**Kick-off: six-legged demining walking robot**

Our clearance teams still survey suspect ground on foot. They need a six-legged walking robot that carries our scanning arm through grass and over broken ground while the operator stays outside the lane. We will use and repair it ourselves, so a leg must come off with hand tools.

- **Quantity:** one a year. This is a premium product: reliability and repair count for more than cost.
- **Payload:** the scanning arm, 7.1 kg, on the front, and a solar array, 13 kg, on top. The arm's foot has two columns of four M4 holes, 177 mm apart, at 70 mm pitch. Its cables need two 25 mm openings.
- **Foot load:** any one foot may have to carry 400 N.
- **On board:** our satellite receiver (135 x 220 x 75 mm), our radio (110 x 150 x 36 mm) and a control computer of eight half-length ISA cards.
- **Size:** at least 450 mm clear under the body. Standing, it must fit a van bay 1.3 m long and 1.2 m wide.
- **Mass:** 60 kg at most without payload, so that four people can lift it.
- **Walking:** 0.04 m/s, with three feet or more always on the ground. It need not balance.
- **Supply:** 25.2 V, 200 W on average, for two hours.
- **Safety:** one stop button cuts every drive. Stopped or without power, the robot stays standing as it was, payload included.
- **Stances:** legs under the body for tall grass, or, after a refit in our workshop, spread wide for side slopes.
- **Environment:** dry weather and dust. No ingress rating is needed.

The work goes to a small precision machining and sheet-metal shop with two fitters. There is no money for moulds or dies, and assembly can't rely on special machines.

---

## What one foot has to carry

I estimate 52 kg bare and 72 kg loaded. In an alternating tripod the worst foot is a front one at the end of its stroke, 150 mm behind its hip. With the arm's weight at the front panel and the legs plumb, moments about the other feet give it about 396 N. The brief's 400 N covers that, with 0.8 kg left for hip covers, charger and antenna; an arm that reaches far ahead, or a middle foot 10° out, needs shorter steps. The rear foot carries only about 20 N there, so the controller must set the stroke by the arm's reach, or the robot tips; the speed left has to be worked out.

Thigh and shank are 250 mm each, 84 mm below the sideways swing axis. They put the belly 512 mm up and allow a 300 mm stroke. At 400 N:

| Axis | Needs | Rated / peak |
|---|---|---|
| Swing, foot 92 mm out (10°) | 400 x 0.092 = 37 N m | 40 / 56 |
| Lift, at the stroke's end | 400 x 0.150 = 60 N m | 80 / 110 |
| Knee, at the same place | 400 x 0.153 = 61 N m | 62 / 89 |

## Choices that shape the leg

| Choice | Taken | Alternative | Why it loses |
|---|---|---|---|
| Body plan | 205 mm wide at the ends, 450 in the middle | 450 mm throughout | Middle and rear legs share a track. A level middle thigh reaches 250 mm back, but the rear leg's motors begin after 164 |
| Lift and knee | two hip motors on a differential | one motor per joint | One drive gives 71 N m, and 99.5 at its limit. The wide stance asks 400 x 0.25 = 100 when an uphill foot brings its thigh level. It also hangs 0.73 kg and cables on the knee |
| Swing | gearhead and spur pair | gearhead on the axis | 10 N m against 37 |
| Holding lift and knee | self-locking gears and twelve brakes | self-locking gears alone | Shaken, they may creep. Held open at half voltage, the brakes take 12 x 3 / 4 = 9 W of a 200 W budget |

The stepped plan sets neighbouring legs 122.5 mm apart sideways. A knee fork then passes the next hip with 122.5 - 56.7 - 35.5 = 30 mm to spare, legs plumb. Hips stand 365 mm apart along the body.

## Two motors, one thigh

Both 90 W motors lie behind the hip fork. Each drives a bevel side gear through a 62:1 gearhead and a 41:1 skew-axis face gear: 0.085 x 62 x 0.70 x 41 x 0.47 = 71 N m. Turning alike, the side gears lift the thigh. Turning against each other, they spin a shaft inside it that bends the knee through a second bevel pair. A side gear carries half of lift and knee together, (80 + 62) / 2 = 71 N m, so both ratings are available at once.

Both bevel pairs have 11 and 22 teeth of module 2.5. Pinions stand in paired taper rollers, with a shim to set the mesh. The shaft slides on hexagons, so the thigh's length loads no bearing.

The thigh tube is 55 x 1.5 mm. The shank tube is 28 x 1.5, bored to 25.2 at its ends; where the fork's plug ends inside it, it sees 41 N m / 0.74 cm³ = 55 MPa, against about 97 MPa in fatigue for 6061-T6.

## Swinging, and standing without power

A 70 W motor and 246:1 gearhead give 10 N m. A 73:17 spur pair makes that 10 x 4.29 x 0.95 = 41 N m. The pinion has its own bearings, which spare the gearhead the side load. A spring-applied brake of 0.04 N m holds 0.04 x 246 x 4.29 = 42 N m at the axis. Gear losses help it: the 37 N m needed reach it as 37 x 0.95 x 0.60 / (246 x 4.29) = 0.02 N m. One of 0.06 N m would put 0.06 x 246 = 14.8 N m or more on the gearhead before it slips, and that bears 15.

The face gears hold lift and knee at rest. I estimate their lead angle at 5.4° against a friction angle near 6°. That is thin: shaken, they may creep. The twelve lift motors therefore have the same brakes. Even without any friction in the gears, one holds 0.04 x 62 x 41 = 102 N m at its side gear, against 71. Held open at half voltage, all eighteen take 18 x 3 / 4 = 13.5 W, less than six at full.

The brakes make each lift motor 14 mm longer, so the front and middle legs' motors reach 17 mm past each other, 20 mm apart sideways when the legs are plumb. With the legs under the body, the controller keeps front legs within 10° outward and middle ones within 5° inward.

## A frame that carries, a skin that covers

A welded aluminium frame takes every leg. Square 40 mm tubes join opposite hips. Each leg hangs on a 25 mm spigot and a dowel, with four M6 screws on a 60 mm square. The wide stance loads them most: 400 x (0.160 + 0.084 + 0.250) = 198 N m puts about 1.65 kN on each of the two tensioned screws. The square pattern lets the leg turn a quarter for the wide stance.

Receiver and radio ride on trays at the ends, the computer low in the middle, and three battery packs under the lid.

## Making a single set

At one a year, almost everything the shop makes comes from bar, tube, sheet or block.

| Pieces | Material | Process |
|---|---|---|
| Frame | aluminium 6061, 6063 | sawn, welded, then bored and tapped |
| Walls, panels, lid, trays, strap | aluminium 5052 | laser cut, bent where needed |
| Hip bracket, yoke, thigh root, knee, fork | aluminium 7075 | milled |
| Thigh and shank tubes | aluminium 6061 | drawn tube, bored |
| Knee shaft | aluminium 7075 | turned, broached |
| Spur and bevel gears | 16MnCr5 | turned; hobbed or milled; case-hardened |
| Swing shaft, knee axle | 42CrMo4 | turned, hardened, ground |
| Thrust collars, bushes | phosphor bronze | turned |
| Gear guards | PA12 | printed |
| Feet | rubber | turned |

Many milled inside corners suit a 12 mm cutter. Holes that set a leg's position are made after welding, because welding moves the bars. Gearmotors, face-gear sets, bearings, switches, packs and the computer's cards are bought. Six driver boards and a power board are made to our own layout.

## Nine cables over a moving hip

Nine cables leave the wall for each leg through one gland, and none runs down the thigh. Four cross the swing axis in a free loop under the bracket, which pays out as the leg swings to 125°. A rubber buffer stops the leg inward at about 22.5°. Outward, only the controller ends the travel, at 10° on the front legs.

## Building it and taking a leg off

1. Weld and machine the frame; fit floor, end panels, computer, trays and walls.
2. Preload each pinion on the bench, then build thigh and knee round them.
3. Lay the thigh in the hip fork, push in two stub axles, and screw on both lift drives from behind.
4. Add the swing drive and bracket, hang the leg, and connect its cables.
5. Clamp the packs under the lid and close it.

To remove a leg, lift the lid, unplug its cables from the driver board, free them from the split gland and undo four M6 screws. A front leg comes 11 mm straight out, off its spigot and dowel, and then forward, clear of the middle leg's motors. Both legs must hang plumb for that; otherwise the middle leg comes off first.

## Against the brief

The model below doesn't have the hip covers, the vents' filter mats, the array's charger or the receiver's antenna. The covers, the mats, the strength of bracket and hip pads, and the controller's limits on stroke and swing hold up its release.

| Target | Verdict |
|---|---|
| One a year, no moulds or dies | Met; assembly takes a bench press, a rivet-nut puller and hand tools, no special machine |
| Arm and array | Met: M4 threads in the front posts at 177 and 70 mm, two 25 mm openings; the array bolts through the lid into the rim. Its charger can go on the standoffs on the left wall once the buyer gives the array's voltage |
| 400 N on a foot | To be tested. The drives' ratings cover it with the legs under the body, over the 300 mm stroke and with the foot within 100 mm of the swing axis, but narrowly: swing has 3 N m spare with the foot 92 mm out, at an assumed gearhead efficiency of 60%. The knee has 1 N m spare, and I put its tooth flanks at 1490 of 1500 MPa. The strength of the bracket and the welded hip pads has to be worked out |
| Receiver, radio, computer | Computer met. Radio met if the array leaves its aerial free, which stands 85 mm out of the lid. Receiver missed: it has its place and a socket in the rear panel, but no antenna. The mast's place and height have to be worked out from the array's outline, which the buyer must give |
| 450 mm clearance | Met with the legs under the body: about 511 mm. Missed in the wide stance with level thighs: about 230 mm. They must drop there to 70° below level, for 230 + 250 x sin 70° = 465 mm; the stroke left has to be worked out |
| Van bay, 1.3 x 1.2 m | Met with the legs under the body: 1.12 x 1.02 m with the middle feet 10° out. Missed in the wide stance, about 1.5 m across with level thighs; dropped, 1.5 - 2 x 0.25 x (1 - cos 70°) = 1.17 m |
| 60 kg | Met: about 52 kg, though 17% over my 44.3 kg budget |
| 0.04 m/s | To be tested, as it passes only narrowly on paper: over a return stroke with 50 mm lift, whichever side gear is busier at each moment adds up to about 120°, 7.1 s at 17°/s, so 0.042 m/s at the full 300 mm. Shorter steps, for an arm that reaches ahead, are slower and may miss it. Three feet are always down, as one tripod lands before the other lifts |
| Two hours | Met: a motor pack must hold 3 A x 2 h = 6 Ah and a tenth more for wear, so 6.6 Ah. One of 5.8 Ah would last 1.9 h; these hold 8 Ah, for 8 / 3 = 2.7 h |
| Stop button | Met: it drops both motor relays, and walking again needs a reset |
| Standing without power | Met: the brakes hold 42 against 37 N m at the swing axis, and 102 against 71 at each side gear, which carries lift and knee |
| Wide stance | Met bare: half the weight on one foot asks 52 x 9.81 / 2 x 0.25 = 64 of 80 N m. With 400 N on an uphill foot and its thigh level, 100 N m is over the lift rating but under its peak; a plumb shank leaves the knee unloaded, so each side gear carries 100 / 2 = 50 of its 71 N m: to be tested |
| Dust | Missed: the hip's bevel and face gears run open in grease. A cover must keep dust and fingers out; how it lets the thigh swing through 130° has to be worked out, then tested. The walls' vents are open 6 mm holes: they need filter mats, and the cooling that these leave must be checked |
| Repair, cost | Leg removal met; cost not worked out |

design.py (build123d, millimetres) builds the pieces and their assembly, and ends with product, the parts list, where each made piece names the folder of its shop programs. Its other words: bodies: what moves as one, the first standing still; joins: how the copies of a body hold; joints: a tree, each at 0 in the pose drawn; couples: gears, screws, belts and cables; cables: drawn only; order: each copy with the way it comes from, and how far; show: about six seconds of the product at work; carries: the load of its use; yearly: how many are made in a year; spec: the ratings, loads, sizes and flows of such a product; drives: what moves each axis; tools: tool points with their payload; tolerances: datums, sizes and fits that matter, by piece. Part 1 of 4:

FILE: design.py
"""A six-legged demining walker, in its mammal set-up.

Each leg swings about an axis along the body (axis 1), driven through a spur stage. Two more motors
work a bevel differential in the hip: turning alike they lift the thigh (axis 2), turning against each
other they spin a shaft inside the thigh, which bends the knee (axis 3).
"""
from collections import defaultdict, namedtuple
from functools import cache
from math import acos, asin, atan, atan2, ceil, cos, degrees, hypot, pi, radians, sin, sqrt, tan

from build123d import *


# ---------------------------------------------------------------- body
END_W, MID_W, HEIGHT = 205, 450, 260
STRAIGHT, TAPER = 195, 145  # sections of the plan, along the body
LENGTH = 3 * STRAIGHT + 2 * TAPER
BELLY = 512  # underside above the floor
SKIN, LID_T, BEND_R = 1.2, 1.5, 2  # walls and end panels; the lid carries the packs
EDGE_BREAK = 0.3  # their free edges are broken on both faces before coating
FLOOR_T, FLOOR_TOP, FLOOR_SCREW_IN = 0.8, 2, 4.5
RIM, RIM_WALL = 20, 4  # angle round the top
BAR_T, BAR_W, POST_T, SIDE_POST_T = 8, 20, 5, 3  # flat bar of sill and posts
BEAM, BEAM_WALL = 40, 2  # square tube across each pair of hips
PAD_W, PAD_H = 80, 60  # plate behind each hip
WALL_SCREWS_TOP, WALL_SCREWS_LOW = (-84, 0, 84), (-84, 84)  # from the middle of each facet
LID_SCREWS = (-72, 72)  # on each facet; each end has one in its middle
FLOOR_SCREWS = {"middle": (-45, 45), "taper": (0,), "side": (-45, 45)}
PANEL_SCREW_X, PANEL_SCREW_Z = 88.5, (32, 102, 172, 242)  # in the end posts; those in front also take the scanning arm's foot
PORT_D, PORT_X, PORT_Z = 25, 30, 60  # openings in the front panel
VENT_D, VENT_PITCH, VENT_Z = 6, 10, 190  # rosettes of 19 holes
VENTS = {"middle": (-28, 28), "side": (-48, 8)}
GROMMET_HOLE, GROMMET_OD, GROMMET_LIP = 25, 29, 2  # round the aerial
GLAND_D, GLAND_HOLE, GLAND_BORE, GLAND_HEAD, GLAND_L = 25, 25.3, 19, 8, 8  # M25 x 1.5
GLAND_FLATS, GLAND_NUT_T = 30, 3.5
LOOM_Z, LOOM_AT = 110, {"middle": 0, "side": -14}  # where each leg's cables leave the wall
STOP_HOLE, STOP_Z = 22.3, 115  # 22 mm panel button
SWITCH_HOLE, SWITCH_Z = 20, 70  # round rocker switch, in a row with the reset button and the charging socket
RESET_D, ANTENNA_Z, FITTING_PLAY = 16, 135, 0.2  # 16 mm panel button
# A GX16 and a TNC bulkhead socket: thread, pitch, flange, length before and behind the panel
SOCKETS = {"Charging": (16, 1, 19, 10, 12), "Antenna": (12.7, 0.907, 17, 15, 14)}

ANGLE = degrees(atan2((MID_W - END_W) / 2, TAPER))  # of the tapers
SKEW = SKIN * tan(radians(ANGLE / 2))
PLAN = [(MID_W / 2, STRAIGHT / 2), (END_W / 2, STRAIGHT / 2 + TAPER), (END_W / 2, LENGTH / 2)]  # a quarter, outside
INSIDE = [(x - SKIN, y - less) for (x, y), less in zip(PLAN, (SKEW, SKEW, SKIN))]
FACETS = {"middle": ((INSIDE[0][0], -INSIDE[0][1]), INSIDE[0]), "taper": INSIDE[:2], "side": INSIDE[1:]}
SILL_TOP, RIM_TOP = FLOOR_TOP + BAR_W, HEIGHT - LID_T
SILL_Z, RIM_Z = SILL_TOP - BAR_W / 2, RIM_TOP - RIM / 2  # centre lines
POST_L = {"Side post": RIM_TOP - RIM - SILL_TOP, "End post": RIM_TOP - RIM_WALL - SILL_TOP}
TAB_L = 20  # under the middle of each end of the rim
END_POST_X = INSIDE[2][0] - BAR_T - BAR_W / 2
SIDE_POST_AT = -85
BEAM_TOP = FLOOR_TOP + BEAM

# ---------------------------------------------------------------- electrics
BOARD_T, BOARD_LIFT = 1.6, 12  # on clinch standoffs
DRIVER_W, DRIVER_H, DRIVER_Z = 76, 120, 170
DRIVER_AT = 52  # the two on the middle facet, from its centre
POWER_W, POWER_H, POWER_Z = 150, 110, 180  # on the right wall's front taper, where a hand reaches its fuses and plugs
BOARD_INSET, BOARD_R = 5, 2  # mounting holes from the edges; corners
DRIVER_ROWS = (30, 0, -30)  # one for each motor of a leg
DRIVER_PLUGS = {"supply": (-8, 52), "control": (0, -51),
                **{f"motor {i}": (-30, y) for i, y in enumerate(DRIVER_ROWS)},
                **{f"encoder {i}": (31, y + 5) for i, y in enumerate(DRIVER_ROWS)},
                **{f"home {i}": (21, y + 5) for i, y in enumerate(DRIVER_ROWS)}}
LEG_OUTLETS = {1: -26, 3: -40, 5: -54, 2: 20, 4: 6, 6: -8}  # along the power board's lower edge
SMALL_PLUG_Y = {"radio": 38, "computer": 27.5, "receiver": 17, "charge": 2.5, "switch": -12, "reset": -22.5, "stop": -33}  # down its side edge
POWER_PLUGS = {**{f"pack {i}": (x, 47) for i, x in enumerate((-42, 6, 50))}, **{f"leg {n}": (x, -46) for n, x in LEG_OUTLETS.items()}, "arm": (34, -46),
               **{name: (68, y) for name, y in SMALL_PLUG_Y.items()}, "status": (54, -46)}
MAIN_FUSES, FUSE_PEG = [(POWER_PLUGS[f"pack {i}"][0] + 3.6, 30.5) for i in range(2)], 2.4  # each holder has a locating peg
TRAY_W, TRAY_L, TRAY_T, TRAY_TOP, TRAY_FOOT = 120, 140, 2, 155, 22
TRAY_FLANGE = 16  # turned up along both edges of the web, which makes it a channel
TRAY_SCREWS, TRAY_SCREW_Z = (-45, 0, 45), 32
BOX_SCREWS = [(x, y) for x in (-40, 40) for y in (25, 95)]  # under receiver and radio
RECEIVER, RECEIVER_AT = (135, 220, 75), 42  # width, length, height; its middle from the tray's web
RADIO, RADIO_AT = (110, 150, 36), 28
AERIAL_D, AERIAL_AT, AERIAL_OUT = 9, (0, -38), 85  # on the radio; it stands so far out of the lid
CAGE_W, CAGE_L, CAGE_H, CAGE_T = 160, 200, 134, 1.5
CAGE_SCREWS = [(x, y) for x in (-45, 45) for y in (-11, 11)]
BACKPLANE_W, BACKPLANE_L, SLOT_H, SLOT_DEEP = 156, 186, 15, 8
CARDS, CARD_PITCH, CARD_W, CARD_H = 8, 20.32, 150, 100  # ISA slots, 0.8 inch apart
CARD_FOOT = BOARD_LIFT + BOARD_T + SLOT_H - SLOT_DEEP
HOLD_W, HOLD_H, HOLD_SCREWS = 26, 12, (-7, 7)
PACK, PACKS = (160, 78, 46), 3
FOAM_W, FOAM_T, FOAM_GAP = 40, 5, 3.5  # a strip over the packs, squeezed by 30%
STRAP_W, STRAP_FLANGE, STRAP_SCREWS = 110, 24, (-40, 40)
LIP_W, LIP_H = 190, 16  # turned up at both ends of the packs
STRAP_SPAN = PACKS * PACK[1] + 0.4
STRAP_SCREW_Y = STRAP_SPAN / 2 + 15
STANDOFF_D, CLINCH_D = 4.2, 5.4
RIVET_NUT_D, RIVET_NUT_HEAD, RIVET_NUT_L, RIVET_NUT_THREAD = 6, 9, 10, 4.5

# ---------------------------------------------------------------- legs
HIP_LINK, THIGH, SHANK = 84, 250, 250
HIP_PITCH, HIP_UP, HIP_OUT = 365, 42, 160  # axis 1: along the body, over its underside, outside its wall
LIFT_RANGE, KNEE_RANGE = (-90, 40), (-125, 125)  # from the leg hanging straight down, as the next
SWING_RANGE = {-1: (-20, 10), 0: (-5, 125), 1: (-20, 125)}  # front, middle and rear legs; the controller keeps the lift motors of the first two apart
# leg: side, place along the body, swing outward, lean of the shank toward the motors
LEGS = {1: (1, -1, 8, -2), 2: (-1, -1, -1, 7), 3: (1, 0, 10, -1), 4: (-1, 0, 0, 10), 5: (1, 1, 6, 2), 6: (-1, 1, -6, -5)}

LEAD_IN, SLIP, TIGHT = 0.5, 0.02, 0.02  # chamfer of bores and shaft ends; play and interference on the diameter
BEARINGS = {"6002": (15, 32, 9), "6901": (12, 24, 6), "6905": (25, 42, 9), "16006": (30, 55, 9), "7200": (10, 30, 9),
            "30202": (15, 35, 11.75), "HK1210": (12, 16, 10), "HK1212": (12, 18, 12)}  # bore, outside, width
CUP_W, CONE_W = 10, 11  # the rings of a 30202
GLUE_GAP = 0.1
PITCH = {3: 0.5, 4: 0.7, 5: 0.8, 6: 1.0, 8: 1.25}
CLEARANCE = {3: 3.4, 4: 4.5, 5: 5.5, 6: 6.6, 8: 9}
CAP_HEAD, CAP_BORE = {3: 5.5, 4: 7, 5: 8.5, 6: 10, 8: 13}, {3: 6, 5: 9.5, 8: 14}
SUNK = 2.24  # ISO 10642 head over the thread's diameter
CORNER = 6.5  # inside corners that a 12 mm cutter leaves

# Gearmotors. Their own origin is the gearhead's face, with the shaft toward -z.
MOTOR_D, ENCODER_L, FLANGE_L, FACE_PLATE_T = 35, 11, 12, 3
MOTOR_L = {"Swing": 57, "Lift": 71}  # 70 W and 90 W
BRAKE_L = {"Swing": 14, "Lift": 14}  # behind the motor
ENCODER_D, ENCODER_LUG = 30, 26
Gearhead = namedtuple("Gearhead", "d length ratio pcd pilot shaft flat")  # four M3 in the face, pilot and flatted shaft
GEARHEADS = {"Swing": Gearhead(38, 55, 246, 32, 26, 8, 7), "Lift": Gearhead(34, 43, 62, 28, 22, 6, 5.4)}
PILOT_L, OUTPUT_L = 2, 20
LIFT_MOUNT_D = 36

# Bracket. Origin on axis 1 in the thigh's plane; x toward the wall, y toward the motors.
YOKE_Y0, YOKE_Y1, BOSS = -20, 40, 1
FRAME_Y0, FRAME_Y1 = YOKE_Y0 - BOSS, YOKE_Y1 + BOSS
MID_Y = (YOKE_Y0 + YOKE_Y1) / 2
BRACKET_L, FRAME_X0, FRAME_W = 100, 34, 24
WINDOW_X, WINDOW_H, WINDOW_R = (48, 90), 36, 8
NOSE_X, NOSE_Y = 25, 3  # the frame reaches toward the stem to carry the swing pinion
PLATE_T, PLATE_W, PLATE_R, PLATE_HOLE = 10, 36, 8, 22
HEAD_R, HEAD_TAPER, HEAD_HOLE = 24.5, (40, 64), 35  # the motor plate widens round its bearings
GROOVE, GROOVE_W = 2.5, FRAME_W + 0.05  # the frame is let into both plates, which carries the swing torque
TONGUE_X = 56  # where it enters the motor plate, clear of the gearhead's screws
PIVOT_SCREWS, PIVOT_DOWEL, MOTOR_SCREWS, MOTOR_DOWEL = (39, 74), 66, (61, 77), 69
BOLT_Y = (MID_Y - 24.5, MID_Y + 24.5)  # two M8 from the spacer into the frame
BOLT_SEAT, SPACER_DOWELS, DOWEL_OUT = 113, (MID_Y - 11, MID_Y + 11), 7
HIP_PLATE_W, HIP_PLATE_H, HIP_PLATE_T = 105, 2 * HIP_UP, 4
HIP_BOLTS, HIP_DOWELS, HIP_PLATE_SCREWS = 60, 40, 56  # bolts and dowels in square patterns: the leg can be turned a quarter for the insect set-up; the plate's screws are a pair
SPIGOT_D, SPIGOT_BORE, PAD_SEAT = 25, 16, 6  # the leg hangs on it, in a blind seat of the pad behind the wall
SPIGOT_L = HIP_PLATE_T + SKIN + PAD_SEAT - 0.3
SPACER_X1 = HIP_OUT - HIP_PLATE_T
SPACER_W = FRAME_Y1 - FRAME_Y0 + 2 * PLATE_T
FOOT_FLANGE, NOSE_FLANGE, WEB_T, WEB_R = (6, 74), (6, 50), 18, 5  # thickness and height of the spacer's flanges
DUCT_X, DUCT_L, DUCT_W = 128, 32, 32  # cable way through the web
EDGE_HOLE_X, EDGE_HOLE_D = 54, 6  # in the pivot plate's edge
BUFFER_D, BUFFER_L, BUFFER_STUD = 12, 15, 8  # under the frame; the fork meets it 22.5 degrees inward
BUFFER_X, BUFFER_Y = 52, MID_Y + 24.5

# Spur stage of axis 1, between the hip's stem and the motor plate
SPUR_M, SPUR_PINION, SPUR_WHEEL, SPUR_SHIFT, SPUR_BACKLASH = 0.8, 17, 73, 0.4, 0.06
SPUR_CENTRES = SPUR_M * (SPUR_PINION + SPUR_WHEEL) / 2
SPUR_Y, SPUR_W, SPUR_WEB, SPUR_FILLET = 28.5, 11.5, 3.5, 1
SPUR_BOSS, SPUR_RIM, SPUR_HUB, SPUR_HOLLOW = 53, 51, 28, 19  # diameters: of the face on the stem, inside the rim, of the bearing's shoulder and inside its journal
SPUR_DOWELS = [(x, -20) for x in (-6.5, 6.5)]  # they carry the torque from the gear into the stem
SWING_FACE, PINION_LIP, PINION_ROOM = FRAME_Y1 + PLATE_T, 1.5, 19  # the gearhead stands on the motor plate
SWING_D, SWING_BORE, SWING_PIN_Y, SWING_PIN_L = 15, 9, -12, 28
SWING_HEAD, SWING_HEAD_T = 18.5, 2.5  # the shaft's head holds the gear on the stem
SPRING_PIN_D = 5  # ISO 8752
HOME_FLAT, HOME_FLAT_L, HOME_FLATS = 1.5, 12, (15, 165)  # one for each side of the body: the switch is off inward of plumb, and on outward
GUARD_R, GUARD_T, GUARD_PLAY = 30.5, 1.5, 0.3  # two shells close round the gear and hold its grease
GUARD_SCREW_X, GUARD_LUG = 17, (10, 2.5, 9)

# Hip yoke. The same origin; the leg hangs toward -z.
STEM_W, STEM_Y1, STEM_FILLET, BOSS_D = 30, 25.5, CORNER, 19  # the swing gear lies on its rear face
NOTCH_Y, NOTCH_Z = (-4, 16), -15
EYE_Y, EYE_H, EYE_Z = (-11, 14), 26, -35  # cable way through the stem
YOKE_W, CHEEK_T, BASE_Z, BASE_T, DECK_T = 110, 8, -48, 7, 8
CHEEK_R = 18  # how far the cheeks reach past axis 2
TONGUE_W, TONGUE_R, TONGUE_LEAD = 12, 10.5, 1
MOTOR_X, SKEW_OFFSET = 33.5, 14  # the lift motors: beside the leg's plane, and off axis 2
MOTOR_Z = SKEW_OFFSET - HIP_LINK
DECK_Z = MOTOR_Z - 17
LIFT_MOUNT_L, LIFT_FLOOR, DECK_SINK, SPACER_BORE = 22, 8, 6, 25
LIFT_FLANGE, LIFT_FLANGE_T = (42, 41), 5  # a lift drive comes off as one, by four screws from behind
LIFT_SCREWS = [(x, y) for x in (-17, 17) for y in (-18, 12.5)]
HOME_X = 22.5  # switches that read the face gears
HOME_EDGES, HOME_RELIEF = {"right": 255, "left": 172}, 2  # half of each rim is relieved, up to where the switch looks when the robot stands
STUB_D, STUB_FLANGE, STUB_FLANGE_T, STUB_PCD = 12, 32, 2, 26
STUB_BORE, STUB_BORE_L = 6, 40  # from its inner end

# Bevel pairs of differential and knee: stub teeth, lapped as sets, apex at the origin, body toward +z
BEVEL_M, PINION_TEETH, WHEEL_TEETH, PRESSURE = 2.5, 11, 22, 25
BEVEL_FACE, BEVEL_BACKLASH = 12, 0.2
SHIFT = {PINION_TEETH: 0.3, WHEEL_TEETH: -0.3}  # in modules, as the next three
ADDENDUM = {teeth: 0.9 + shift for teeth, shift in SHIFT.items()}
FLANK_DEPTH = {PINION_TEETH: 0.45, WHEEL_TEETH: 1.05}  # a full round root lies below
HEEL_DEPTH = {PINION_TEETH: 1.1, WHEEL_TEETH: 1.6}
CONE = BEVEL_M * hypot(PINION_TEETH, WHEEL_TEETH) / 2
PINION_FRONT, PINION_BACK, PINION_THREAD, PINION_END = 16.5, 33.5, (62, 68.5), 83
PINION_D = 31.4  # its tips are turned down to pass the seal's seat
PINION_HEX, PINION_BORE, PINION_BORE_L = 11, 6, 38
WHEEL_FRONT = 11
SIDE_BACK, SIDE_STEP, SIDE_HUB, SIDE_NECK, SIDE_JOURNAL = 20, 25, 29, 25, 22
COLLAR_D, COLLAR_LIP = 24, 2  # bronze thrust face toward the tongue
BUSH_D, WASHER_D, WASHER_T, END_FLOAT = 25, 30, 2, 0.2  # the thigh turns on the side gears' hubs; its washers are faced to set their float
BUSH_CLOSURE = 0.05  # a bush is bored so much over size: pressing closes it by 0.025, and the needle cup swells the hub by 0.01
RING_D, RING_IN, RING_WEB, RING_PCD = 56, 42, 4, 35.6  # Spiroid face gear
RING_PIN_D, RING_PIN_L, RING_PIN_IN = 4, 10, 5  # two ISO 8752 spring pins drive it, so deep in the side gear
WORM_D, WORM_Y, WORM_END = 12, 14, YOKE_Y1 + LIFT_MOUNT_L - 3  # Spiroid pinion
SPIROID_RATIO = 41  # one start; its lead angle, about 5.4 degrees, is just under the friction angle of greased steel, about 6: it holds at rest, but may creep when shaken, so the lift motors have brakes

# Thigh. Origin on axis 2, the knee toward -z.
ARM_T, ARM_R, ARM_FILLET, SIDE_PLAY = 6, 17, 3, 0.5
ARM_X = YOKE_W / 2 - CHEEK_T - SIDE_PLAY
CROSSBAR_Z, TUBE_START, TUBE_END = 29, 37, 42  # from axis 2; the last from the knee
TUBE_D, TUBE_WALL, SOCKET_D, SOCKET_PLAY, TUBE_SCREW_IN = 55, 1.5, 52.2, 0.06, 7
TUBE_DOWEL_D, TUBE_DOWEL_L, TUBE_DOWEL_IN = 4, 6, 4  # two in each spigot; the tube slides over them by open slots
SHAFT_D, SHAFT_FLOAT = 18, 1

# Each bevel pinion stands in two taper roller bearings, back to back, inside the tube's spigot; along the pinion
SHIM_T, SHIM_PLAY, CUP_SPACER_L = 1, 0.4, 5  # the shim is chosen to set the mesh, and pushes the seal home
PINION_HOLE, SEAL_BORE, SEAL_W = 32, 22, 4  # a lip seal on the pinion's neck shuts each end of the thigh
CUP_BACK = PINION_BACK + SHIM_T + BEARINGS["30202"][2]
CUPS_FROM, CUPS_TO = CUP_BACK - CUP_W, CUP_BACK + CUP_SPACER_L + CUP_W
SOCKET_L = CUPS_TO - TUBE_START
RETAINER_D, RETAINER_T, RETAINER_PCD = 51, 3, 42
SPIGOT_VOID, SPIGOT_VOID_PCD = 5.5, 43.5  # lightening holes between the screws

# Knee and shank. Origin on axis 3, the hip toward +z.
KNEE_W, KNEE_H, KNEE_CHAMFER, KNEE_NECK = 58, 62, 16, 36
KNEE_WALL, SIDE_PLATE_T, KNEE_ROOM, KNEE_LIP = 10, 7, 58, 46
SIDE_SCREWS = [(y, 30) for y in (-22, 22)]
KNEE_WINDOW, KNEE_WINDOW_Z = (32, 14), 1
COVER, COVER_T, COVER_Z, COVER_SCREWS = (42, 26), 1.5, 4, [(x, 9) for x in (-12, 12)]
FORK_T, FORK_R, FORK_SINK, FORK_PCD = 6, 23, 1.5, 22
FORK_X = KNEE_W / 2 + SIDE_PLAY
FORK_WAIST, BASE_TOP, BASE_END, BASE_W = 42, 47, 60, 30
BASE_DOWELS = (-10.5, 10.5)  # beside the screw of each fork plate
AXLE_D, AXLE_END, AXLE_VENT = 14, 27, 11  # pressed at its full diameter into the wheel, down to a step in the bore
AXLE_BORE, AXLE_BORE_L = 7, 40
SHANK_D, SHANK_WALL, PLUG_D, PLUG_L, PLUG_BORE = 28, 1.5, 25.2, 20, 17
FOOT_D, FOOT_RISE, FOOT_BAND, FOOT_NECK, FOOT_TOP = 60, 24, 3, 34, 12  # about the rim, which is SHANK below the knee
FOOT_R = (FOOT_D**2 / 4 + FOOT_RISE**2) / (2 * FOOT_RISE)
FOOT_CENTRE = SHANK + FOOT_RISE - FOOT_R
INSERT_D, INSERT_L, INSERT_COLLAR = 20, 18, 3

# ---------------------------------------------------------------- places and holes
FACING = {"+Z": Rot(0, 0, 0), "-Z": Rot(180, 0, 0), "+X": Rot(0, 90, 0), "-X": Rot(0, -90, 0), "+Y": Rot(-90, 0, 0), "-Y": Rot(90, 0, 0)}
UP, DOWN = (Align.CENTER, Align.CENTER, Align.MIN), (Align.CENTER, Align.CENTER, Align.MAX)


def at(x, y, z, facing="+Z"):
    """A place whose own z points the way named."""
    return Pos(x, y, z) * FACING[facing]


def circle_of(pcd, angles, place=Pos()):
    return [place * Pos(pcd / 2 * cos(radians(a)), pcd / 2 * sin(radians(a))) for a in angles]


def facet(kind, side, end, z):
    """The middle of a wall's facet, on its inner face: x runs toward the body's nearer end, z outward."""
    (x0, y0), (x1, y1) = FACETS[kind]
    origin = (side * (x0 + x1) / 2, end * (y0 + y1) / 2, z)
    return Plane(origin, x_dir=(side * (x1 - x0), end * (y1 - y0), 0), z_dir=(side * (y1 - y0), end * (x0 - x1), 0)).location


def facets(sides=(1, -1)):
    return [(kind, side, end) for side in sides for kind in FACETS for end in ((1,) if kind == "middle" else (1, -1))]


def facet_length(kind):
    (x0, y0), (x1, y1) = FACETS[kind]
    return hypot(x1 - x0, y1 - y0)


def corners(width, height, z=0):
    """A board's four mounting holes."""
    return [Pos(x * (width / 2 - BOARD_INSET), y * (height / 2 - BOARD_INSET), z) for x in (-1, 1) for y in (-1, 1)]


# A row of a hole table. The places lie on the face, with z out of the metal; head is a counterbore (d, depth),
# a countersink's diameter, "sunk" for a screw's countersink, or "plain" for no lead-in.
Holes = namedtuple("Holes", "kind places d depth blind head pitch", defaults=(False, None, None))
POINT = tan(radians(20)) / 2  # height of a 140 degree drill point over its diameter


def tapped(places, d, depth, blind=True, pitch=None):
    return Holes("tapped", places, d, depth, blind, None, pitch or PITCH[d])


def drilled(places, d, depth, blind=False, head=None):
    return Holes("drilled", places, d, depth, blind, head)


def reamed(places, d, depth, blind=False):
    return Holes("reamed", places, d, depth, blind)


def bored(places, d, depth):
    """A seat with a flat floor and a lead-in."""
    return Holes("bored", places, d, depth)


def lead_in(places, d):
    """The chamfer at the far end of a bore that goes through."""
    return Holes("lead-in", places, d, 5)


def pressed_seat(places, bearing, deeper=0):
    """An N7 seat for a bearing's outer ring."""
    return bored(places, BEARINGS[bearing][1] - TIGHT, BEARINGS[bearing][2] + deeper)


def pilot_of(row):
    """Diameter and full depth of the drill that goes first."""
    if row.kind == "tapped":
        return round(row.d - row.pitch, 2), row.depth + 2 * row.pitch * row.blind
    if row.kind == "reamed":
        return round(row.d - 0.2, 1), row.depth + 0.6 * row.blind
    return row.d, row.depth


def mouth_of(row):
    """Diameter of the 90 degree chamfer or countersink, if there is one."""
    if isinstance(row.head, (int, float)):
        return row.head
    if row.head == "sunk":
        return SUNK * next(d for d in CLEARANCE if CLEARANCE[d] == row.d)
    return row.d + 2 * LEAD_IN if row.kind in ("bored", "reamed", "lead-in") and row.head != "plain" else None


def cut_holes(table):
    """Cuts a table of holes from the part that is being built."""
    for row in table:
        r, (pilot, deep), mouth = row.d / 2, pilot_of(row), mouth_of(row)
        if mouth:
            side = [(mouth / 2, 0), (r, r - mouth / 2)]
        elif isinstance(row.head, tuple):
            side = [(row.head[0] / 2, 0), (row.head[0] / 2, -row.head[1]), (r, -row.head[1])]
        else:
            side = [(r, 0)]
        side.append((r, -row.depth))
        if deep > row.depth:
            side += [(pilot / 2, -row.depth), (pilot / 2, -deep)]
        outline = [(0, 0), *side, (0, -deep - POINT * pilot * row.blind)]
        cutter = Solid.revolve(Face(Wire.make_polygon([(x, 0, z) for x, z in outline])), 360, Axis.Z)
        with Locations(*row.places):
            add(cutter, mode=Mode.SUBTRACT)


def broken(profile):
    """The corners of a turned profile (r, z); a third number chamfers that corner."""
    points = []
    for i, (r, z, *size) in enumerate(profile):
        for near in (profile[i - 1], profile[(i + 1) % len(profile)]) if size else ():
            share = size[0] / hypot(near[0] - r, near[1] - z)
            points.append((r + (near[0] - r) * share, z + (near[1] - z) * share))
        points += [] if size else [(r, z)]
    return points


def half_section(profile):
    return Face(Wire.make_polygon([(r, 0, z) for r, z in broken(profile)]))


def rounded_outline(points):
    """A face in XY through corners (x, y) or (x, y, radius)."""
    face = Face(Wire.make_polygon([p[:2] for p in points]))
    for x, y, *radius in points:
        if radius:
            face = face.fillet_2d(radius[0], [face.vertices().sort_by_distance((x, y, 0))[0]])
    return face if face.normal_at().Z > 0 else -face


# ---------------------------------------------------------------- frame, welded from sawn bar, angle and tube
# The hip pads are welded in as plain blocks, clamped by their faces. All holes are made after welding, the legs' seats and dowel holes
# on the mill, and seams that a sheet lies on are chamfered and dressed flush.
# A bar lies in its facet's own axes. Mitres: 1 at an outside corner, -1 at an inside one, 0 square.
MITRES = {"middle": (1, 1), "taper": (1, -1), "side": (-1, 0)}
HIP_AT = {"middle": 0, "side": HIP_PITCH - (INSIDE[1][1] + INSIDE[2][1]) / 2}
RIM_END_L, SILL_END_L = 2 * (INSIDE[2][0] - RIM), 2 * (INSIDE[2][0] - BAR_T)
BEAM_L = {"short": SILL_END_L, "long": 2 * (INSIDE[0][0] - BAR_T)}


def bar_end(kind, which, depth):
    """Where a bar ends (which: 0 or 1), so far in from its outer face."""
    mitre = MITRES[kind][which]
    return (2 * which - 1) * (facet_length(kind) / 2 - mitre * depth * tan(radians(ANGLE / 2)))


def bar_plan(kind, width, hand=1, inward=-1):
    return Face(Wire.make_polygon([(hand * bar_end(kind, which, depth), 0, inward * depth) for which, depth in ((0, 0), (1, 0), (1, width), (0, width))]))


def rim_holes(kind):
    return [tapped([at(u, RIM / 2, 0, "-Z") for u in WALL_SCREWS_TOP] + [at(u, 0, RIM / 2, "-Y") for u in LID_SCREWS], 4, RIM_WALL, blind=False)]


def sill_holes(kind):
    table = [tapped([at(u, 0, 0) for u in WALL_SCREWS_LOW], 4, BAR_T, blind=False),
             tapped([at(u, y * BAR_W / 2, -FLOOR_SCREW_IN, facing) for u in FLOOR_SCREWS[kind] for y, facing in ((1, "+Y"), (-1, "-Y"))], 3, 6.5)]
    if kind in HIP_AT:
        table.append(tapped([at(HIP_AT[kind] + s * HIP_BOLTS / 2, 0, 0) for s in (-1, 1)], 6, BAR_T, blind=False))
    return table


def make_rim(kind, hand=1):
    """An angle with its heel on x: y runs down the wall and z in under the lid. The left hand is mitred the other way."""
    with BuildPart() as angle:
        extrude(bar_plan(kind, RIM, hand, 1), amount=RIM, dir=(0, 1, 0))
        with Locations((0, RIM_WALL, RIM_WALL)):
            Box(LENGTH, RIM, RIM, align=(Align.CENTER, Align.MIN, Align.MIN), mode=Mode.SUBTRACT)
        cut_holes(rim_holes(kind))
    return angle.part


def sill_bar(kind):
    with BuildPart() as bar:
        extrude(bar_plan(kind, BAR_T), amount=BAR_W / 2, both=True)
        cut_holes(sill_holes(kind))
    return bar.part


def square_cut(length, width, height, wall=0, holes=()):
    """A length of bar or tube along x."""
    with BuildPart() as bar:
        Box(length, width, height)
        if wall:
            Box(length, width - 2 * wall, height - 2 * wall, mode=Mode.SUBTRACT)
        cut_holes(holes)
    return bar.part


RIM_END_HOLES = [tapped([at(0, 0, RIM_WALL / 2)], 4, RIM_WALL, blind=False)]
POST_Z = {name: SILL_TOP + length / 2 for name, length in POST_L.items()}
END_POST_HOLES = [tapped([at(z - POST_Z["End post"], PANEL_SCREW_X - END_POST_X, POST_T / 2) for z in PANEL_SCREW_Z], 4, POST_T, blind=False)]
TAB_Z = RIM_TOP - RIM_WALL - TAB_L / 2
TAB_HOLES = [tapped([at(PANEL_SCREW_Z[-1] - TAB_Z, 0, POST_T / 2)], 4, POST_T, blind=False)]
PAD_Z = SILL_TOP + PAD_H / 2
PAD_HOLES = [tapped([at(HIP_UP + HIP_BOLTS / 2 - PAD_Z, s * HIP_BOLTS / 2, BAR_T / 2) for s in (-1, 1)], 6, BAR_T, blind=False),
             bored([at(HIP_UP - PAD_Z, 0, BAR_T / 2)], SPIGOT_D, PAD_SEAT),
             reamed([at(HIP_UP + HIP_DOWELS / 2 - PAD_Z, HIP_DOWELS / 2, BAR_T / 2)], 6 - TIGHT, BAR_T)]
SHORT_BEAM_HOLES = [drilled([at(x, BEAM / 2, TRAY_SCREW_Z - FLOOR_TOP - BEAM / 2, "+Y") for x in TRAY_SCREWS], RIVET_NUT_D, BEAM_WALL, head=RIVET_NUT_HEAD)]
LONG_BEAM_HOLES = [drilled([at(x, y, BEAM / 2) for x, y in CAGE_SCREWS], RIVET_NUT_D, BEAM_WALL, head=RIVET_NUT_HEAD)]


def make_rim_end():
    return square_cut(RIM_END_L, RIM, RIM_WALL, holes=RIM_END_HOLES)


def make_sill_middle():
    return sill_bar("middle")


def make_sill_taper():
    return sill_bar("taper")


def make_sill_side():
    return sill_bar("side")


def make_sill_end():
    return square_cut(SILL_END_L, BAR_T, BAR_W)


def make_end_post():
    return square_cut(POST_L["End post"], BAR_W, POST_T, holes=END_POST_HOLES)


def make_rim_tab():
    return square_cut(TAB_L, BAR_W, POST_T, holes=TAB_HOLES)


def make_side_post():
    return square_cut(POST_L["Side post"], BAR_W, SIDE_POST_T)


def make_hip_pad():
    return square_cut(PAD_H, PAD_W, BAR_T, holes=PAD_HOLES)


def make_short_beam():
    return square_cut(BEAM_L["short"], BEAM, BEAM, BEAM_WALL, SHORT_BEAM_HOLES)


def make_long_beam():
    return square_cut(BEAM_L["long"], BEAM, BEAM, BEAM_WALL, LONG_BEAM_HOLES)


# ---------------------------------------------------------------- sheet metal
VENT_ROSETTE = [(VENT_PITCH * (i + j / 2), VENT_PITCH * j * sqrt(3) / 2) for i in range(-2, 3) for j in range(-2, 3) if abs(i + j) <= 2]
DRIVERS = [("middle", -DRIVER_AT), ("middle", DRIVER_AT), ("taper", 0)]  # on each wall
LID_PLACES = [*(facet(*which, HEIGHT) * Pos(u, 0, -RIM / 2) for which in facets() for u in LID_SCREWS), *(Pos(0, end * (INSIDE[2][1] - RIM / 2), HEIGHT) for end in (-1, 1))]
FLOOR_PLACES = [facet(kind, side, end, 0) * Pos(u, 0, -FLOOR_SCREW_IN) for kind, side, end in facets() for u in FLOOR_SCREWS[kind]]
STRAP_PLACES = [(x, s * STRAP_SCREW_Y) for x in STRAP_SCREWS for s in (-1, 1)]
WEB_Y = HIP_PITCH - BEAM / 2  # the trays stand against the short beams
AERIAL = (AERIAL_AT[0], AERIAL_AT[1] - WEB_Y)
PANEL_HOLES = [(s * PANEL_SCREW_X, z, CLEARANCE[4]) for s in (-1, 1) for z in PANEL_SCREW_Z] + [(0, PANEL_SCREW_Z[-1], CLEARANCE[4])]
FRONT_HOLES = PANEL_HOLES + [(s * PORT_X, PORT_Z, PORT_D) for s in (-1, 1)]
FITTINGS = {"stop": (0, STOP_Z, STOP_HOLE), "switch": (PORT_X, SWITCH_Z, SWITCH_HOLE), "reset": (0, SWITCH_Z, RESET_D + FITTING_PLAY),
            "Charging": (-PORT_X, SWITCH_Z, SOCKETS["Charging"][0] + FITTING_PLAY), "Antenna": (2 * PORT_X, ANTENNA_Z, SOCKETS["Antenna"][0] + FITTING_PLAY)}
REAR_HOLES = PANEL_HOLES + list(FITTINGS.values())
LID_HOLES = [(p.position.X, p.position.Y, CLEARANCE[4]) for p in LID_PLACES] + [(x, y, CLEARANCE[4]) for x, y in STRAP_PLACES] + [(*AERIAL, GROMMET_HOLE)]
FLOOR_HOLES = [(p.position.X, p.position.Y, CLEARANCE[3]) for p in FLOOR_PLACES]
HIP_BOLT_HOLES, HIP_DOWEL_HOLES = ([(x * pitch / 2, y * pitch / 2, CLEARANCE[6]) for x in (-1, 1) for y in (-1, 1)] for pitch in (HIP_BOLTS, HIP_DOWELS))
SPIGOT_HOLE = SPIGOT_D + 0.3
HIP_PLATE_HOLES = [*HIP_BOLT_HOLES, *HIP_DOWEL_HOLES, (0, 0, SPIGOT_HOLE)]
HIP_PLATE_SUNK = [drilled([at(0, s * HIP_PLATE_SCREWS / 2, HIP_PLATE_T) for s in (-1, 1)], CLEARANCE[4], HIP_PLATE_T, head="sunk")]
COVER_HOLES = [(x, y, CLEARANCE[3]) for x, y in COVER_SCREWS]


def whole_plan(quarter, radius):
    half = [(x, -y) for x, y in quarter[::-1]] + list(quarter)
    return [(s * x, s * y, radius) for s in (1, -1) for x, y in half]


def rectangle(width, height, radius, y=0):
    return [(sx * width / 2, y + sy * height / 2, radius) for sx, sy in ((-1, -1), (1, -1), (1, 1), (-1, 1))]


LID_OUTLINE = whole_plan(PLAN, 2)
FLOOR_OUTLINE = whole_plan([(x - 0.5, y - 0.5) for x, y in INSIDE], 3)
PANEL_OUTLINE = rectangle(END_W, RIM_TOP, 1, RIM_TOP / 2)
HIP_PLATE_OUTLINE = rectangle(HIP_PLATE_W, HIP_PLATE_H, 4)
COVER_OUTLINE = rectangle(*COVER, 3)
FOAM_OUTLINE = rectangle(FOAM_W, PACKS * PACK[1], 5)


def flat_sheet(outline, holes, thickness, drilled_after=()):
    with BuildPart() as sheet:
        with BuildSketch():
            add(rounded_outline(outline))
            for x, y, d in holes:
                with Locations((x, y)):
                    Circle(d / 2, mode=Mode.SUBTRACT)
        extrude(amount=thickness)
        cut_holes(drilled_after)
    return sheet.part


def make_lid():
    return flat_sheet(LID_OUTLINE, LID_HOLES, LID_T)


def make_floor():
    return flat_sheet(FLOOR_OUTLINE, FLOOR_HOLES, FLOOR_T)


def make_front_panel():
    return flat_sheet(PANEL_OUTLINE, FRONT_HOLES, SKIN)


def make_rear_panel():
    return flat_sheet(PANEL_OUTLINE, REAR_HOLES, SKIN)


def make_hip_plate():
    return flat_sheet(HIP_PLATE_OUTLINE, HIP_PLATE_HOLES, HIP_PLATE_T, HIP_PLATE_SUNK)


def make_knee_cover():
    return flat_sheet(COVER_OUTLINE, COVER_HOLES, COVER_T)


def make_battery_pad():
    return flat_sheet(FOAM_OUTLINE, [], FOAM_T)


def wall_holes(kind, end):
    """(along, height, diameter) in one facet of a side wall."""
    holes = [(u, RIM_Z, CLEARANCE[4]) for u in WALL_SCREWS_TOP] + [(u, SILL_Z, CLEARANCE[4]) for u in WALL_SCREWS_LOW]
    if kind in HIP_AT:
        holes += [(HIP_AT[kind] + u, HIP_UP + z, d) for u, z, d in (*HIP_BOLT_HOLES, (0, 0, SPIGOT_HOLE), (-end * HIP_DOWELS / 2, HIP_DOWELS / 2, CLEARANCE[6]))]
        holes += [(u + du, VENT_Z + dz, VENT_D) for u in VENTS[kind] for du, dz in VENT_ROSETTE]
        holes.append((LOOM_AT[kind], LOOM_Z, GLAND_HOLE))
    for where, u in DRIVERS:
        if where == kind and end == 1:
            holes += [(u + p.position.X, DRIVER_Z + p.position.Y, STANDOFF_D) for p in corners(DRIVER_W, DRIVER_H)]
    if (kind, end) == ("taper", -1):  # the power board; on the left wall, the solar array's charger, which is not fitted
        holes += [(p.position.X, POWER_Z + p.position.Y, STANDOFF_D) for p in corners(POWER_W, POWER_H)]
    return holes


def bent_strip(line, thickness):
    """The section of a bent sheet: one face runs along the line, and the metal lies to its right."""
    ways = [(Vector(b) - Vector(a)).normalized() for a, b in zip(line, line[1:])]
    near, far = [], []
    for point, before, after in zip(line, [ways[0], *ways], [*ways, ways[-1]]):
        out = (before + after).cross(Vector(0, 0, 1)) * (thickness / (1 + before.dot(after)))
        turn = before.cross(after).Z
        radii = [[], []] if abs(turn) < 1e-6 else [[BEND_R], [BEND_R + thickness]][:: 1 if turn > 0 else -1]
        near.append((*point, *radii[0]))
        far.append((point[0] + out.X, point[1] + out.Y, *radii[1]))
    return rounded_outline(near + far[::-1])


WALL_LINE = [(x, -y) for x, y in INSIDE[::-1]] + INSIDE
WALL_HOLES = [drilled([facet(kind, side, end, z) * Pos(u, 0, SKIN) for kind, side, end in facets((1,)) for u, z, d in wall_holes(kind, end) if d == size], size, SKIN,
                      head=VENT_D + 2 * EDGE_BREAK if size == VENT_D else None)
              for size in sorted({STANDOFF_D, CLEARANCE[4], VENT_D, CLEARANCE[6], GLAND_HOLE, SPIGOT_HOLE})]


def make_side_wall():
    with BuildPart() as wall:
        extrude(bent_strip(WALL_LINE, SKIN), amount=RIM_TOP)
        at_an_end = lambda edge: abs(edge.center().Y) > INSIDE[2][1] - SKIN
        along, ends = wall.edges().filter_by(Plane.XY).filter_by(at_an_end, reverse=True), wall.edges().filter_by(Axis.Z).filter_by(at_an_end)
        chamfer(along + ends, EDGE_BREAK)
        cut_holes(WALL_HOLES)
    return wall.part


# Tray, cage and strap are sections in YZ. The tray's web stands on y = 0, with its shelf toward +y.
TRAY_LINE = [(0, TRAY_FOOT), (0, TRAY_TOP), (TRAY_L, TRAY_TOP)]
FLANGE_LINE = [(s * (TRAY_W / 2 + BEND_R + TRAY_T), y) for s, y in ((1, TRAY_FLANGE), (1, 0), (-1, 0), (-1, TRAY_FLANGE))]
TRAY_WEB = TRAY_TOP - BEND_R - TRAY_T - TRAY_FOOT
TRAY_HOLES = [drilled([at(x, TRAY_T, TRAY_SCREW_Z, "+Y") for x in TRAY_SCREWS], CLEARANCE[4], TRAY_T),
              drilled([at(x, y, TRAY_TOP) for x, y in BOX_SCREWS], CLEARANCE[4], TRAY_T),
              drilled([at(0, TRAY_T, z, "+Y") for z in (72, 118)], 34, TRAY_T),  # lightening
              drilled([at(0, y, TRAY_TOP) for y in (40, 100)], 48, TRAY_T)]
CAGE_LINE = [(CAGE_L / 2, CAGE_H), (CAGE_L / 2, 0), (-CAGE_L / 2, 0), (-CAGE_L / 2, CAGE_H)]
HOLD_Z, HOLD_L = CARD_FOOT + CARD_H + HOLD_H / 2, CAGE_L - 2 * CAGE_T
HOLD_PLACES = [at(x, s * CAGE_L / 2, HOLD_Z, facing) for x in HOLD_SCREWS for s, facing in ((1, "+Y"), (-1, "-Y"))]
AIR_HOLES = (-50, 0, 50)
CAGE_HOLES = [drilled([at(x, y, CAGE_T) for x, y in CAGE_SCREWS], CLEARANCE[4], CAGE_T),
              drilled(corners(BACKPLANE_W, BACKPLANE_L - 10, CAGE_T), STANDOFF_D, CAGE_T),
              drilled(HOLD_PLACES, CLEARANCE[4], CAGE_T),
              drilled([at(x, s * CAGE_L / 2, z, facing) for x in AIR_HOLES for z in (40, 90) for s, facing in ((1, "+Y"), (-1, "-Y"))]
                      + [at(x, y, CAGE_T) for x in AIR_HOLES for y in (-52, 52)], 42, CAGE_T)]
STRAP_DEEP = PACK[2] + FOAM_GAP
STRAP_LINE = [(-STRAP_SPAN / 2 - STRAP_FLANGE, 0), (-STRAP_SPAN / 2, 0), (-STRAP_SPAN / 2, -STRAP_DEEP),
              (STRAP_SPAN / 2, -STRAP_DEEP), (STRAP_SPAN / 2, 0), (STRAP_SPAN / 2 + STRAP_FLANGE, 0)]
LIP_LINE = [(s * (PACK[0] / 2 + 0.2), z - STRAP_DEEP) for s, z in ((-1, LIP_H), (-1, 0), (1, 0), (1, LIP_H))]
STRAP_HOLES = [drilled([at(x, y, 0) for x, y in STRAP_PLACES], CLINCH_D, CAGE_T),
               drilled([at(0, PACK[1] * (i - (PACKS - 1) / 2), -STRAP_DEEP) for i in range(PACKS)], 56, CAGE_T)]  # air reaches each pack


def bent_sheet(line, thickness, width, holes):
    with BuildPart() as sheet:
        with BuildSketch(Plane.YZ):
            add(bent_strip(line, thickness))
        extrude(amount=width / 2, both=True)
        cut_holes(holes)
    return sheet.part


def make_tray():
    with BuildPart() as tray:
        add(bent_sheet(TRAY_LINE, TRAY_T, TRAY_W, []))
        with BuildSketch(Plane.XY.offset(TRAY_FOOT)):
            add(bent_strip(FLANGE_LINE, TRAY_T))
        extrude(amount=TRAY_WEB)
        cut_holes(TRAY_HOLES)
    return tray.part


def make_card_cage():
    return bent_sheet(CAGE_LINE, CAGE_T, CAGE_W, CAGE_HOLES)


def make_battery_strap():
    with BuildPart() as strap:
        add(bent_sheet(STRAP_LINE, CAGE_T, STRAP_W, []))
        with BuildSketch(Plane.XZ):
            add(bent_strip(LIP_LINE, CAGE_T))
        extrude(amount=LIP_W / 2, both=True)
        cut_holes(STRAP_HOLES)
    return strap.part


HOLD_HOLES = [tapped([at(s * HOLD_L / 2, y, 0, facing) for y in HOLD_SCREWS for s, facing in ((1, "+X"), (-1, "-X"))], 4, 12)]


def make_hold_down_bar():
    return square_cut(HOLD_L, HOLD_W, HOLD_H, holes=HOLD_HOLES)


def bare_board(width, height, pegs=()):
    return flat_sheet(rectangle(width, height, BOARD_R), [*[(p.position.X, p.position.Y, 3.2) for p in corners(width, height)], *pegs], BOARD_T)


def make_driver_board():
    return bare_board(DRIVER_W, DRIVER_H)


def make_power_board():
    return bare_board(POWER_W, POWER_H, [(x, y, FUSE_PEG) for x, y in MAIN_FUSES])


# ---------------------------------------------------------------- bracket and axis 1
def turned(profile, holes=()):
    with BuildPart() as piece:
        revolve(half_section(profile), Axis.Z)
        cut_holes(holes)
    return piece.part


HIP_BOLT_PLACES = [at(SPACER_X1 - FOOT_FLANGE[0], MID_Y + y, z, "-X") for y, z, _ in HIP_BOLT_HOLES]
SPACER_HOLES = [drilled([p * at(0, 0, -FOOT_FLANGE[0], "-Z") for p in HIP_BOLT_PLACES], CLEARANCE[6], FOOT_FLANGE[0]),
                drilled([at(SPACER_X1, y, 0, "+X") for y in BOLT_Y], CLEARANCE[8], SPACER_X1 - BRACKET_L, head=(CAP_BORE[8], SPACER_X1 - BOLT_SEAT)),
                reamed([at(BRACKET_L, y, 0, "-X") for y in SPACER_DOWELS], 6 + SLIP, DOWEL_OUT + 1, blind=True),
                reamed([at(SPACER_X1, MID_Y + y, z, "+X") for y, z, _ in HIP_DOWEL_HOLES], 6 + SLIP, FOOT_FLANGE[0]),
                tapped([at(SPACER_X1, MID_Y, s * HIP_PLATE_SCREWS / 2, "+X") for s in (-1, 1)], 4, FOOT_FLANGE[0], blind=False),
                drilled([at(SPACER_X1 + SPIGOT_L, MID_Y, 0, "+X")], SPIGOT_BORE, SPIGOT_L + FOOT_FLANGE[0], blind=True)]
SPIGOT_R = SPIGOT_D / 2 - SLIP

def make_hip_spacer():
    nose, foot = BRACKET_L + NOSE_FLANGE[0], SPACER_X1 - FOOT_FLANGE[0]
    half = [(BRACKET_L, NOSE_FLANGE[1] / 2), (nose, NOSE_FLANGE[1] / 2), (nose, WEB_T / 2, WEB_R),
            (foot, WEB_T / 2, WEB_R), (foot, FOOT_FLANGE[1] / 2), (SPACER_X1, FOOT_FLANGE[1] / 2)]
    with BuildPart() as spacer:
        with BuildSketch(Plane.XZ.offset(-MID_Y)):
            add(rounded_outline(half + [(x, -z, *r) for x, z, *r in half[::-1]]))
        extrude(amount=SPACER_W / 2, both=True)
        with Locations(at(SPACER_X1, MID_Y, 0, "+X")):
            add(Solid.revolve(half_section([(0, 0), (SPIGOT_R, 0), (SPIGOT_R, SPIGOT_L, LEAD_IN), (0, SPIGOT_L)]), 360, Axis.Z))
        with BuildSketch():
            with Locations((DUCT_X, MID_Y)):
                RectangleRounded(DUCT_L, DUCT_W, CORNER)
        extrude(amount=WEB_T, both=True, mode=Mode.SUBTRACT)
        cut_holes(SPACER_HOLES)
    return spacer.part


EDGE_Y0, EDGE_Y1, STEP_Y = FRAME_Y0 - GROOVE, FRAME_Y1 + GROOVE, FRAME_Y1 - 0.2
FRAME_SIDE, FRAME_END = MID_Y - WINDOW_H / 2 - EDGE_Y0, BRACKET_L - WINDOW_X[1]  # walls round the window
FRAME_OUTLINE = [(FRAME_X0, EDGE_Y0), (BRACKET_L, EDGE_Y0), (BRACKET_L, EDGE_Y1), (NOSE_X, EDGE_Y1), (NOSE_X, NOSE_Y), (FRAME_X0, NOSE_X + NOSE_Y - FRAME_X0, CORNER)]
FRAME_SEATS = [bored([at(SPUR_CENTRES, STEP_Y, 0, "+Y")], PINION_ROOM, STEP_Y - STEM_Y1)._replace(head="plain"),
               pressed_seat([at(SPUR_CENTRES, STEM_Y1, 0, "+Y")], "HK1210")]
FRAME_HOLES = [tapped([at(x, EDGE_Y0, 0, "-Y") for x in PIVOT_SCREWS[:1]], 5, 11),
               tapped([at(x, EDGE_Y0, 0, "-Y") for x in PIVOT_SCREWS[1:]] + [at(x, EDGE_Y1, 0, "+Y") for x in MOTOR_SCREWS], 5, FRAME_SIDE, blind=False),
               reamed([at(PIVOT_DOWEL, EDGE_Y0, 0, "-Y"), at(MOTOR_DOWEL, EDGE_Y1, 0, "+Y")], 4 - TIGHT, 6, blind=True),
               tapped([at(BRACKET_L, y, 0, "+X") for y in BOLT_Y], 8, 14),
               reamed([at(BRACKET_L, y, 0, "+X") for y in SPACER_DOWELS], 6 - TIGHT, FRAME_END + 2),
               tapped([at(NOSE_X, MID_Y, 0, "-X")], 8, WINDOW_X[0] - NOSE_X, blind=False, pitch=1),  # home switch
               drilled([at(BRACKET_L, MID_Y, 0, "+X")], CLEARANCE[8], FRAME_END),  # it goes in through here, with its lead straight behind it
               tapped([at(BUFFER_X, BUFFER_Y, s * FRAME_W / 2, facing) for s, facing in ((1, "+Z"), (-1, "-Z"))], 4, BUFFER_STUD + 1.2)]  # either face may lie below


def make_bracket_frame():
    with BuildPart() as frame:
        with BuildSketch():
            add(rounded_outline(FRAME_OUTLINE))
            with Locations((sum(WINDOW_X) / 2, MID_Y)):
                RectangleRounded(WINDOW_X[1] - WINDOW_X[0], WINDOW_H, WINDOW_R, mode=Mode.SUBTRACT)
        extrude(amount=FRAME_W / 2, both=True)
        with Locations(at(0, STEP_Y, 0, "+Y")):
            Box(2 * TONGUE_X, 2 * FRAME_W, PLATE_T, align=UP, mode=Mode.SUBTRACT)
        with Locations(at(0, STEM_Y1, 0, "+Y")):  # room for the gear
            Cylinder(GUARD_R, PLATE_W, align=UP, mode=Mode.SUBTRACT)
        cut_holes(FRAME_SEATS + FRAME_HOLES)
    return frame.part


# The two plates lie with their inner face on z = 0.
PLATE_GRIP, GEARHEAD_GRIP = 4.8, 6.8  # from the screw heads to the inner face, and to the gearhead
QUARTERS, DIAGONALS, OPPOSITE, STUB_SCREWS = (0, 90, 180, 270), (45, 135, 225, 315), (0, 180), (60, 180, 300)


def plate_holes(bearing, lip, dowel, screws):
    return [pressed_seat([at(0, 0, 0, "-Z")], bearing),
            drilled([at(0, 0, 0, "-Z")], lip, PLATE_T),
            reamed([at(dowel, 0, GROOVE, "-Z")], 4, 5, blind=True),
            drilled([at(x, 0, PLATE_T) for x in screws], CLEARANCE[5], PLATE_T, head=(CAP_BORE[5], PLATE_T - PLATE_GRIP))]


def on_both_edges(x, y):
    return [at(x, s * y, PLATE_T / 2, facing) for s, facing in ((1, "+Y"), (-1, "-Y"))]


PIVOT_PLATE_HOLES = plate_holes("6002", PLATE_HOLE, PIVOT_DOWEL, PIVOT_SCREWS) + [drilled(on_both_edges(EDGE_HOLE_X, PLATE_W / 2), EDGE_HOLE_D, 4, blind=True)]
PILOT_SEAT, PILOT_LEAD_IN = PLATE_T - PINION_LIP - BEARINGS["6901"][2], 0.3  # the gearhead's pilot and the pinion's bearing are bored in one setting
MOTOR_PLATE_HOLES = plate_holes("6905", HEAD_HOLE, MOTOR_DOWEL, MOTOR_SCREWS) + [
    bored([at(SPUR_CENTRES, 0, PLATE_T)], GEARHEADS["Swing"].pilot, PILOT_SEAT)._replace(head=GEARHEADS["Swing"].pilot + 2 * PILOT_LEAD_IN),
    pressed_seat([at(SPUR_CENTRES, 0, PLATE_T - PILOT_SEAT)], "6901"),
    drilled([at(SPUR_CENTRES, 0, PLATE_T)], PINION_ROOM, PLATE_T),
    drilled(circle_of(GEARHEADS["Swing"].pcd, DIAGONALS, at(SPUR_CENTRES, 0, 0, "-Z")), CLEARANCE[3], PLATE_T, head=(CAP_BORE[3], PLATE_T - GEARHEAD_GRIP)),
    tapped(on_both_edges(GUARD_SCREW_X, HEAD_R), 3, 6.5)]


def groove_outline(start):
    return [(start - CORNER, -GROOVE_W / 2, CORNER), (BRACKET_L, -GROOVE_W / 2), (BRACKET_L, GROOVE_W / 2), (start - CORNER, GROOVE_W / 2, CORNER)]


def motor_plate_outline(play=0):
    r, edge = HEAD_R + play, PLATE_W / 2 + play
    half = [(-r, r, r - 1), (HEAD_TAPER[0], r, HEAD_R), (HEAD_TAPER[1], edge, HEAD_R), (BRACKET_L, edge)]
    return rounded_outline(half + [(x, -y, *radius) for x, y, *radius in half[::-1]])


def bracket_plate(outline, groove_start, holes):
    with BuildPart() as plate:
        extrude(outline, amount=PLATE_T)
        extrude(rounded_outline(groove_outline(groove_start)), amount=GROOVE, mode=Mode.SUBTRACT)
        cut_holes(holes)
    return plate.part


def make_pivot_plate():
    r = PLATE_W / 2
    return bracket_plate(rounded_outline([(-r, -r, PLATE_R), (BRACKET_L, -r), (BRACKET_L, r), (-r, r, PLATE_R)]), FRAME_X0, PIVOT_PLATE_HOLES)


def make_motor_plate():
    return bracket_plate(motor_plate_outline(), TONGUE_X, MOTOR_PLATE_HOLES)


# Round pieces of axis 1 lie along z, which is the bracket's y.
def tip_radius(teeth, shift):
    return SPUR_M * (teeth / 2 + 1 + shift)


def spur_gap(teeth, shift):
    """The gap between two involute teeth of 20 degrees, centred on x."""
    pitch, angle = SPUR_M * teeth / 2, radians(20)
    base, root, tip = pitch * cos(angle), pitch - SPUR_M * (1.25 - shift), tip_radius(teeth, shift) + 0.05
    involute = lambda r: tan(acos(min(base / r, 1))) - acos(min(base / r, 1))
    half = lambda r: (SPUR_M * (pi / 2 - 2 * shift * tan(angle)) + SPUR_BACKLASH) / (2 * pitch) + involute(r) - involute(pitch)
    flank = [Vector(r * cos(half(r)), r * sin(half(r))) for r in (root + (tip - root) * i / 5 for i in range(6))]
    other = [Vector(p.X, -p.Y) for p in flank]
    return Face(Wire([Edge.make_spline(flank), Edge.make_three_point_arc(flank[-1], (tip, 0), other[-1]), Edge.make_spline(other), Edge.make_line(other[0], flank[0])]))


# The pinion runs on needles in the frame and in a ball bearing in the motor plate, which spare the gearhead its side load.
PINION_R, TEETH_Y = tip_radius(SPUR_PINION, SPUR_SHIFT), (SPUR_Y - 1, FRAME_Y1 + PINION_LIP)
PINION_Y0, PINION_Y1, PINION_RACE = STEM_Y1 - BEARINGS["HK1210"][2] + 0.5, SWING_FACE - PILOT_SEAT, BEARINGS["HK1210"][0] - SLIP / 2
SWING_PINION = [(0, PINION_Y0), (PINION_RACE / 2, PINION_Y0, LEAD_IN), (PINION_RACE / 2, TEETH_Y[0]), (PINION_R, TEETH_Y[0], 0.6), (PINION_R, TEETH_Y[1], 0.6),
                (PINION_RACE / 2, TEETH_Y[1]), (PINION_RACE / 2, PINION_Y1, LEAD_IN), (0, PINION_Y1)]


def flatted(kind, play=0):
    """The section of a gearhead's shaft."""
    r = GEARHEADS[kind].shaft / 2 + play
    flat = GEARHEADS[kind].flat - r + 2 * play
    a, b = Vector(flat, sqrt(r**2 - flat**2)), Vector(flat, -sqrt(r**2 - flat**2))
    return Face(Wire([Edge.make_three_point_arc(a, (-r, 0), b), Edge.make_line(b, a)]))


def make_swing_pinion():
    with BuildPart() as pinion:
        revolve(half_section(SWING_PINION), Axis.Z)
        with BuildSketch(Plane.XY.offset(TEETH_Y[0])):
            with PolarLocations(0, SPUR_PINION):
                add(spur_gap(SPUR_PINION, SPUR_SHIFT))
        extrude(amount=TEETH_Y[1] - TEETH_Y[0], mode=Mode.SUBTRACT)
        extrude(flatted("Swing", SLIP), amount=PINION_Y1, mode=Mode.SUBTRACT)
    return pinion.part


# The gear lies on the stem, centred by the shaft. Its hub is the journal of the motor plate's bearing.
GEAR_R, GEAR_JOURNAL, GEAR_END = tip_radius(SPUR_WHEEL, -SPUR_SHIFT), BEARINGS["6905"][0] + 0.015, FRAME_Y1 + BEARINGS["6905"][2]  # an m5 seat
SWING_GEAR = [(SWING_D / 2, STEM_Y1, LEAD_IN), (SPUR_BOSS / 2, STEM_Y1), (SPUR_BOSS / 2, SPUR_Y), (GEAR_R, SPUR_Y), (GEAR_R, SPUR_Y + SPUR_W), (SPUR_HUB / 2, SPUR_Y + SPUR_W),
              (SPUR_HUB / 2, FRAME_Y1), (GEAR_JOURNAL / 2, FRAME_Y1), (GEAR_JOURNAL / 2, GEAR_END, LEAD_IN),
              (SPUR_HOLLOW / 2, GEAR_END), (SPUR_HOLLOW / 2, FRAME_Y1), (SWING_D / 2, FRAME_Y1, LEAD_IN)]
SWING_GEAR_HOLES = [reamed([at(x, -z, STEM_Y1, "-Z") for x, z in SPUR_DOWELS], 6 + SLIP, SPUR_WEB)]
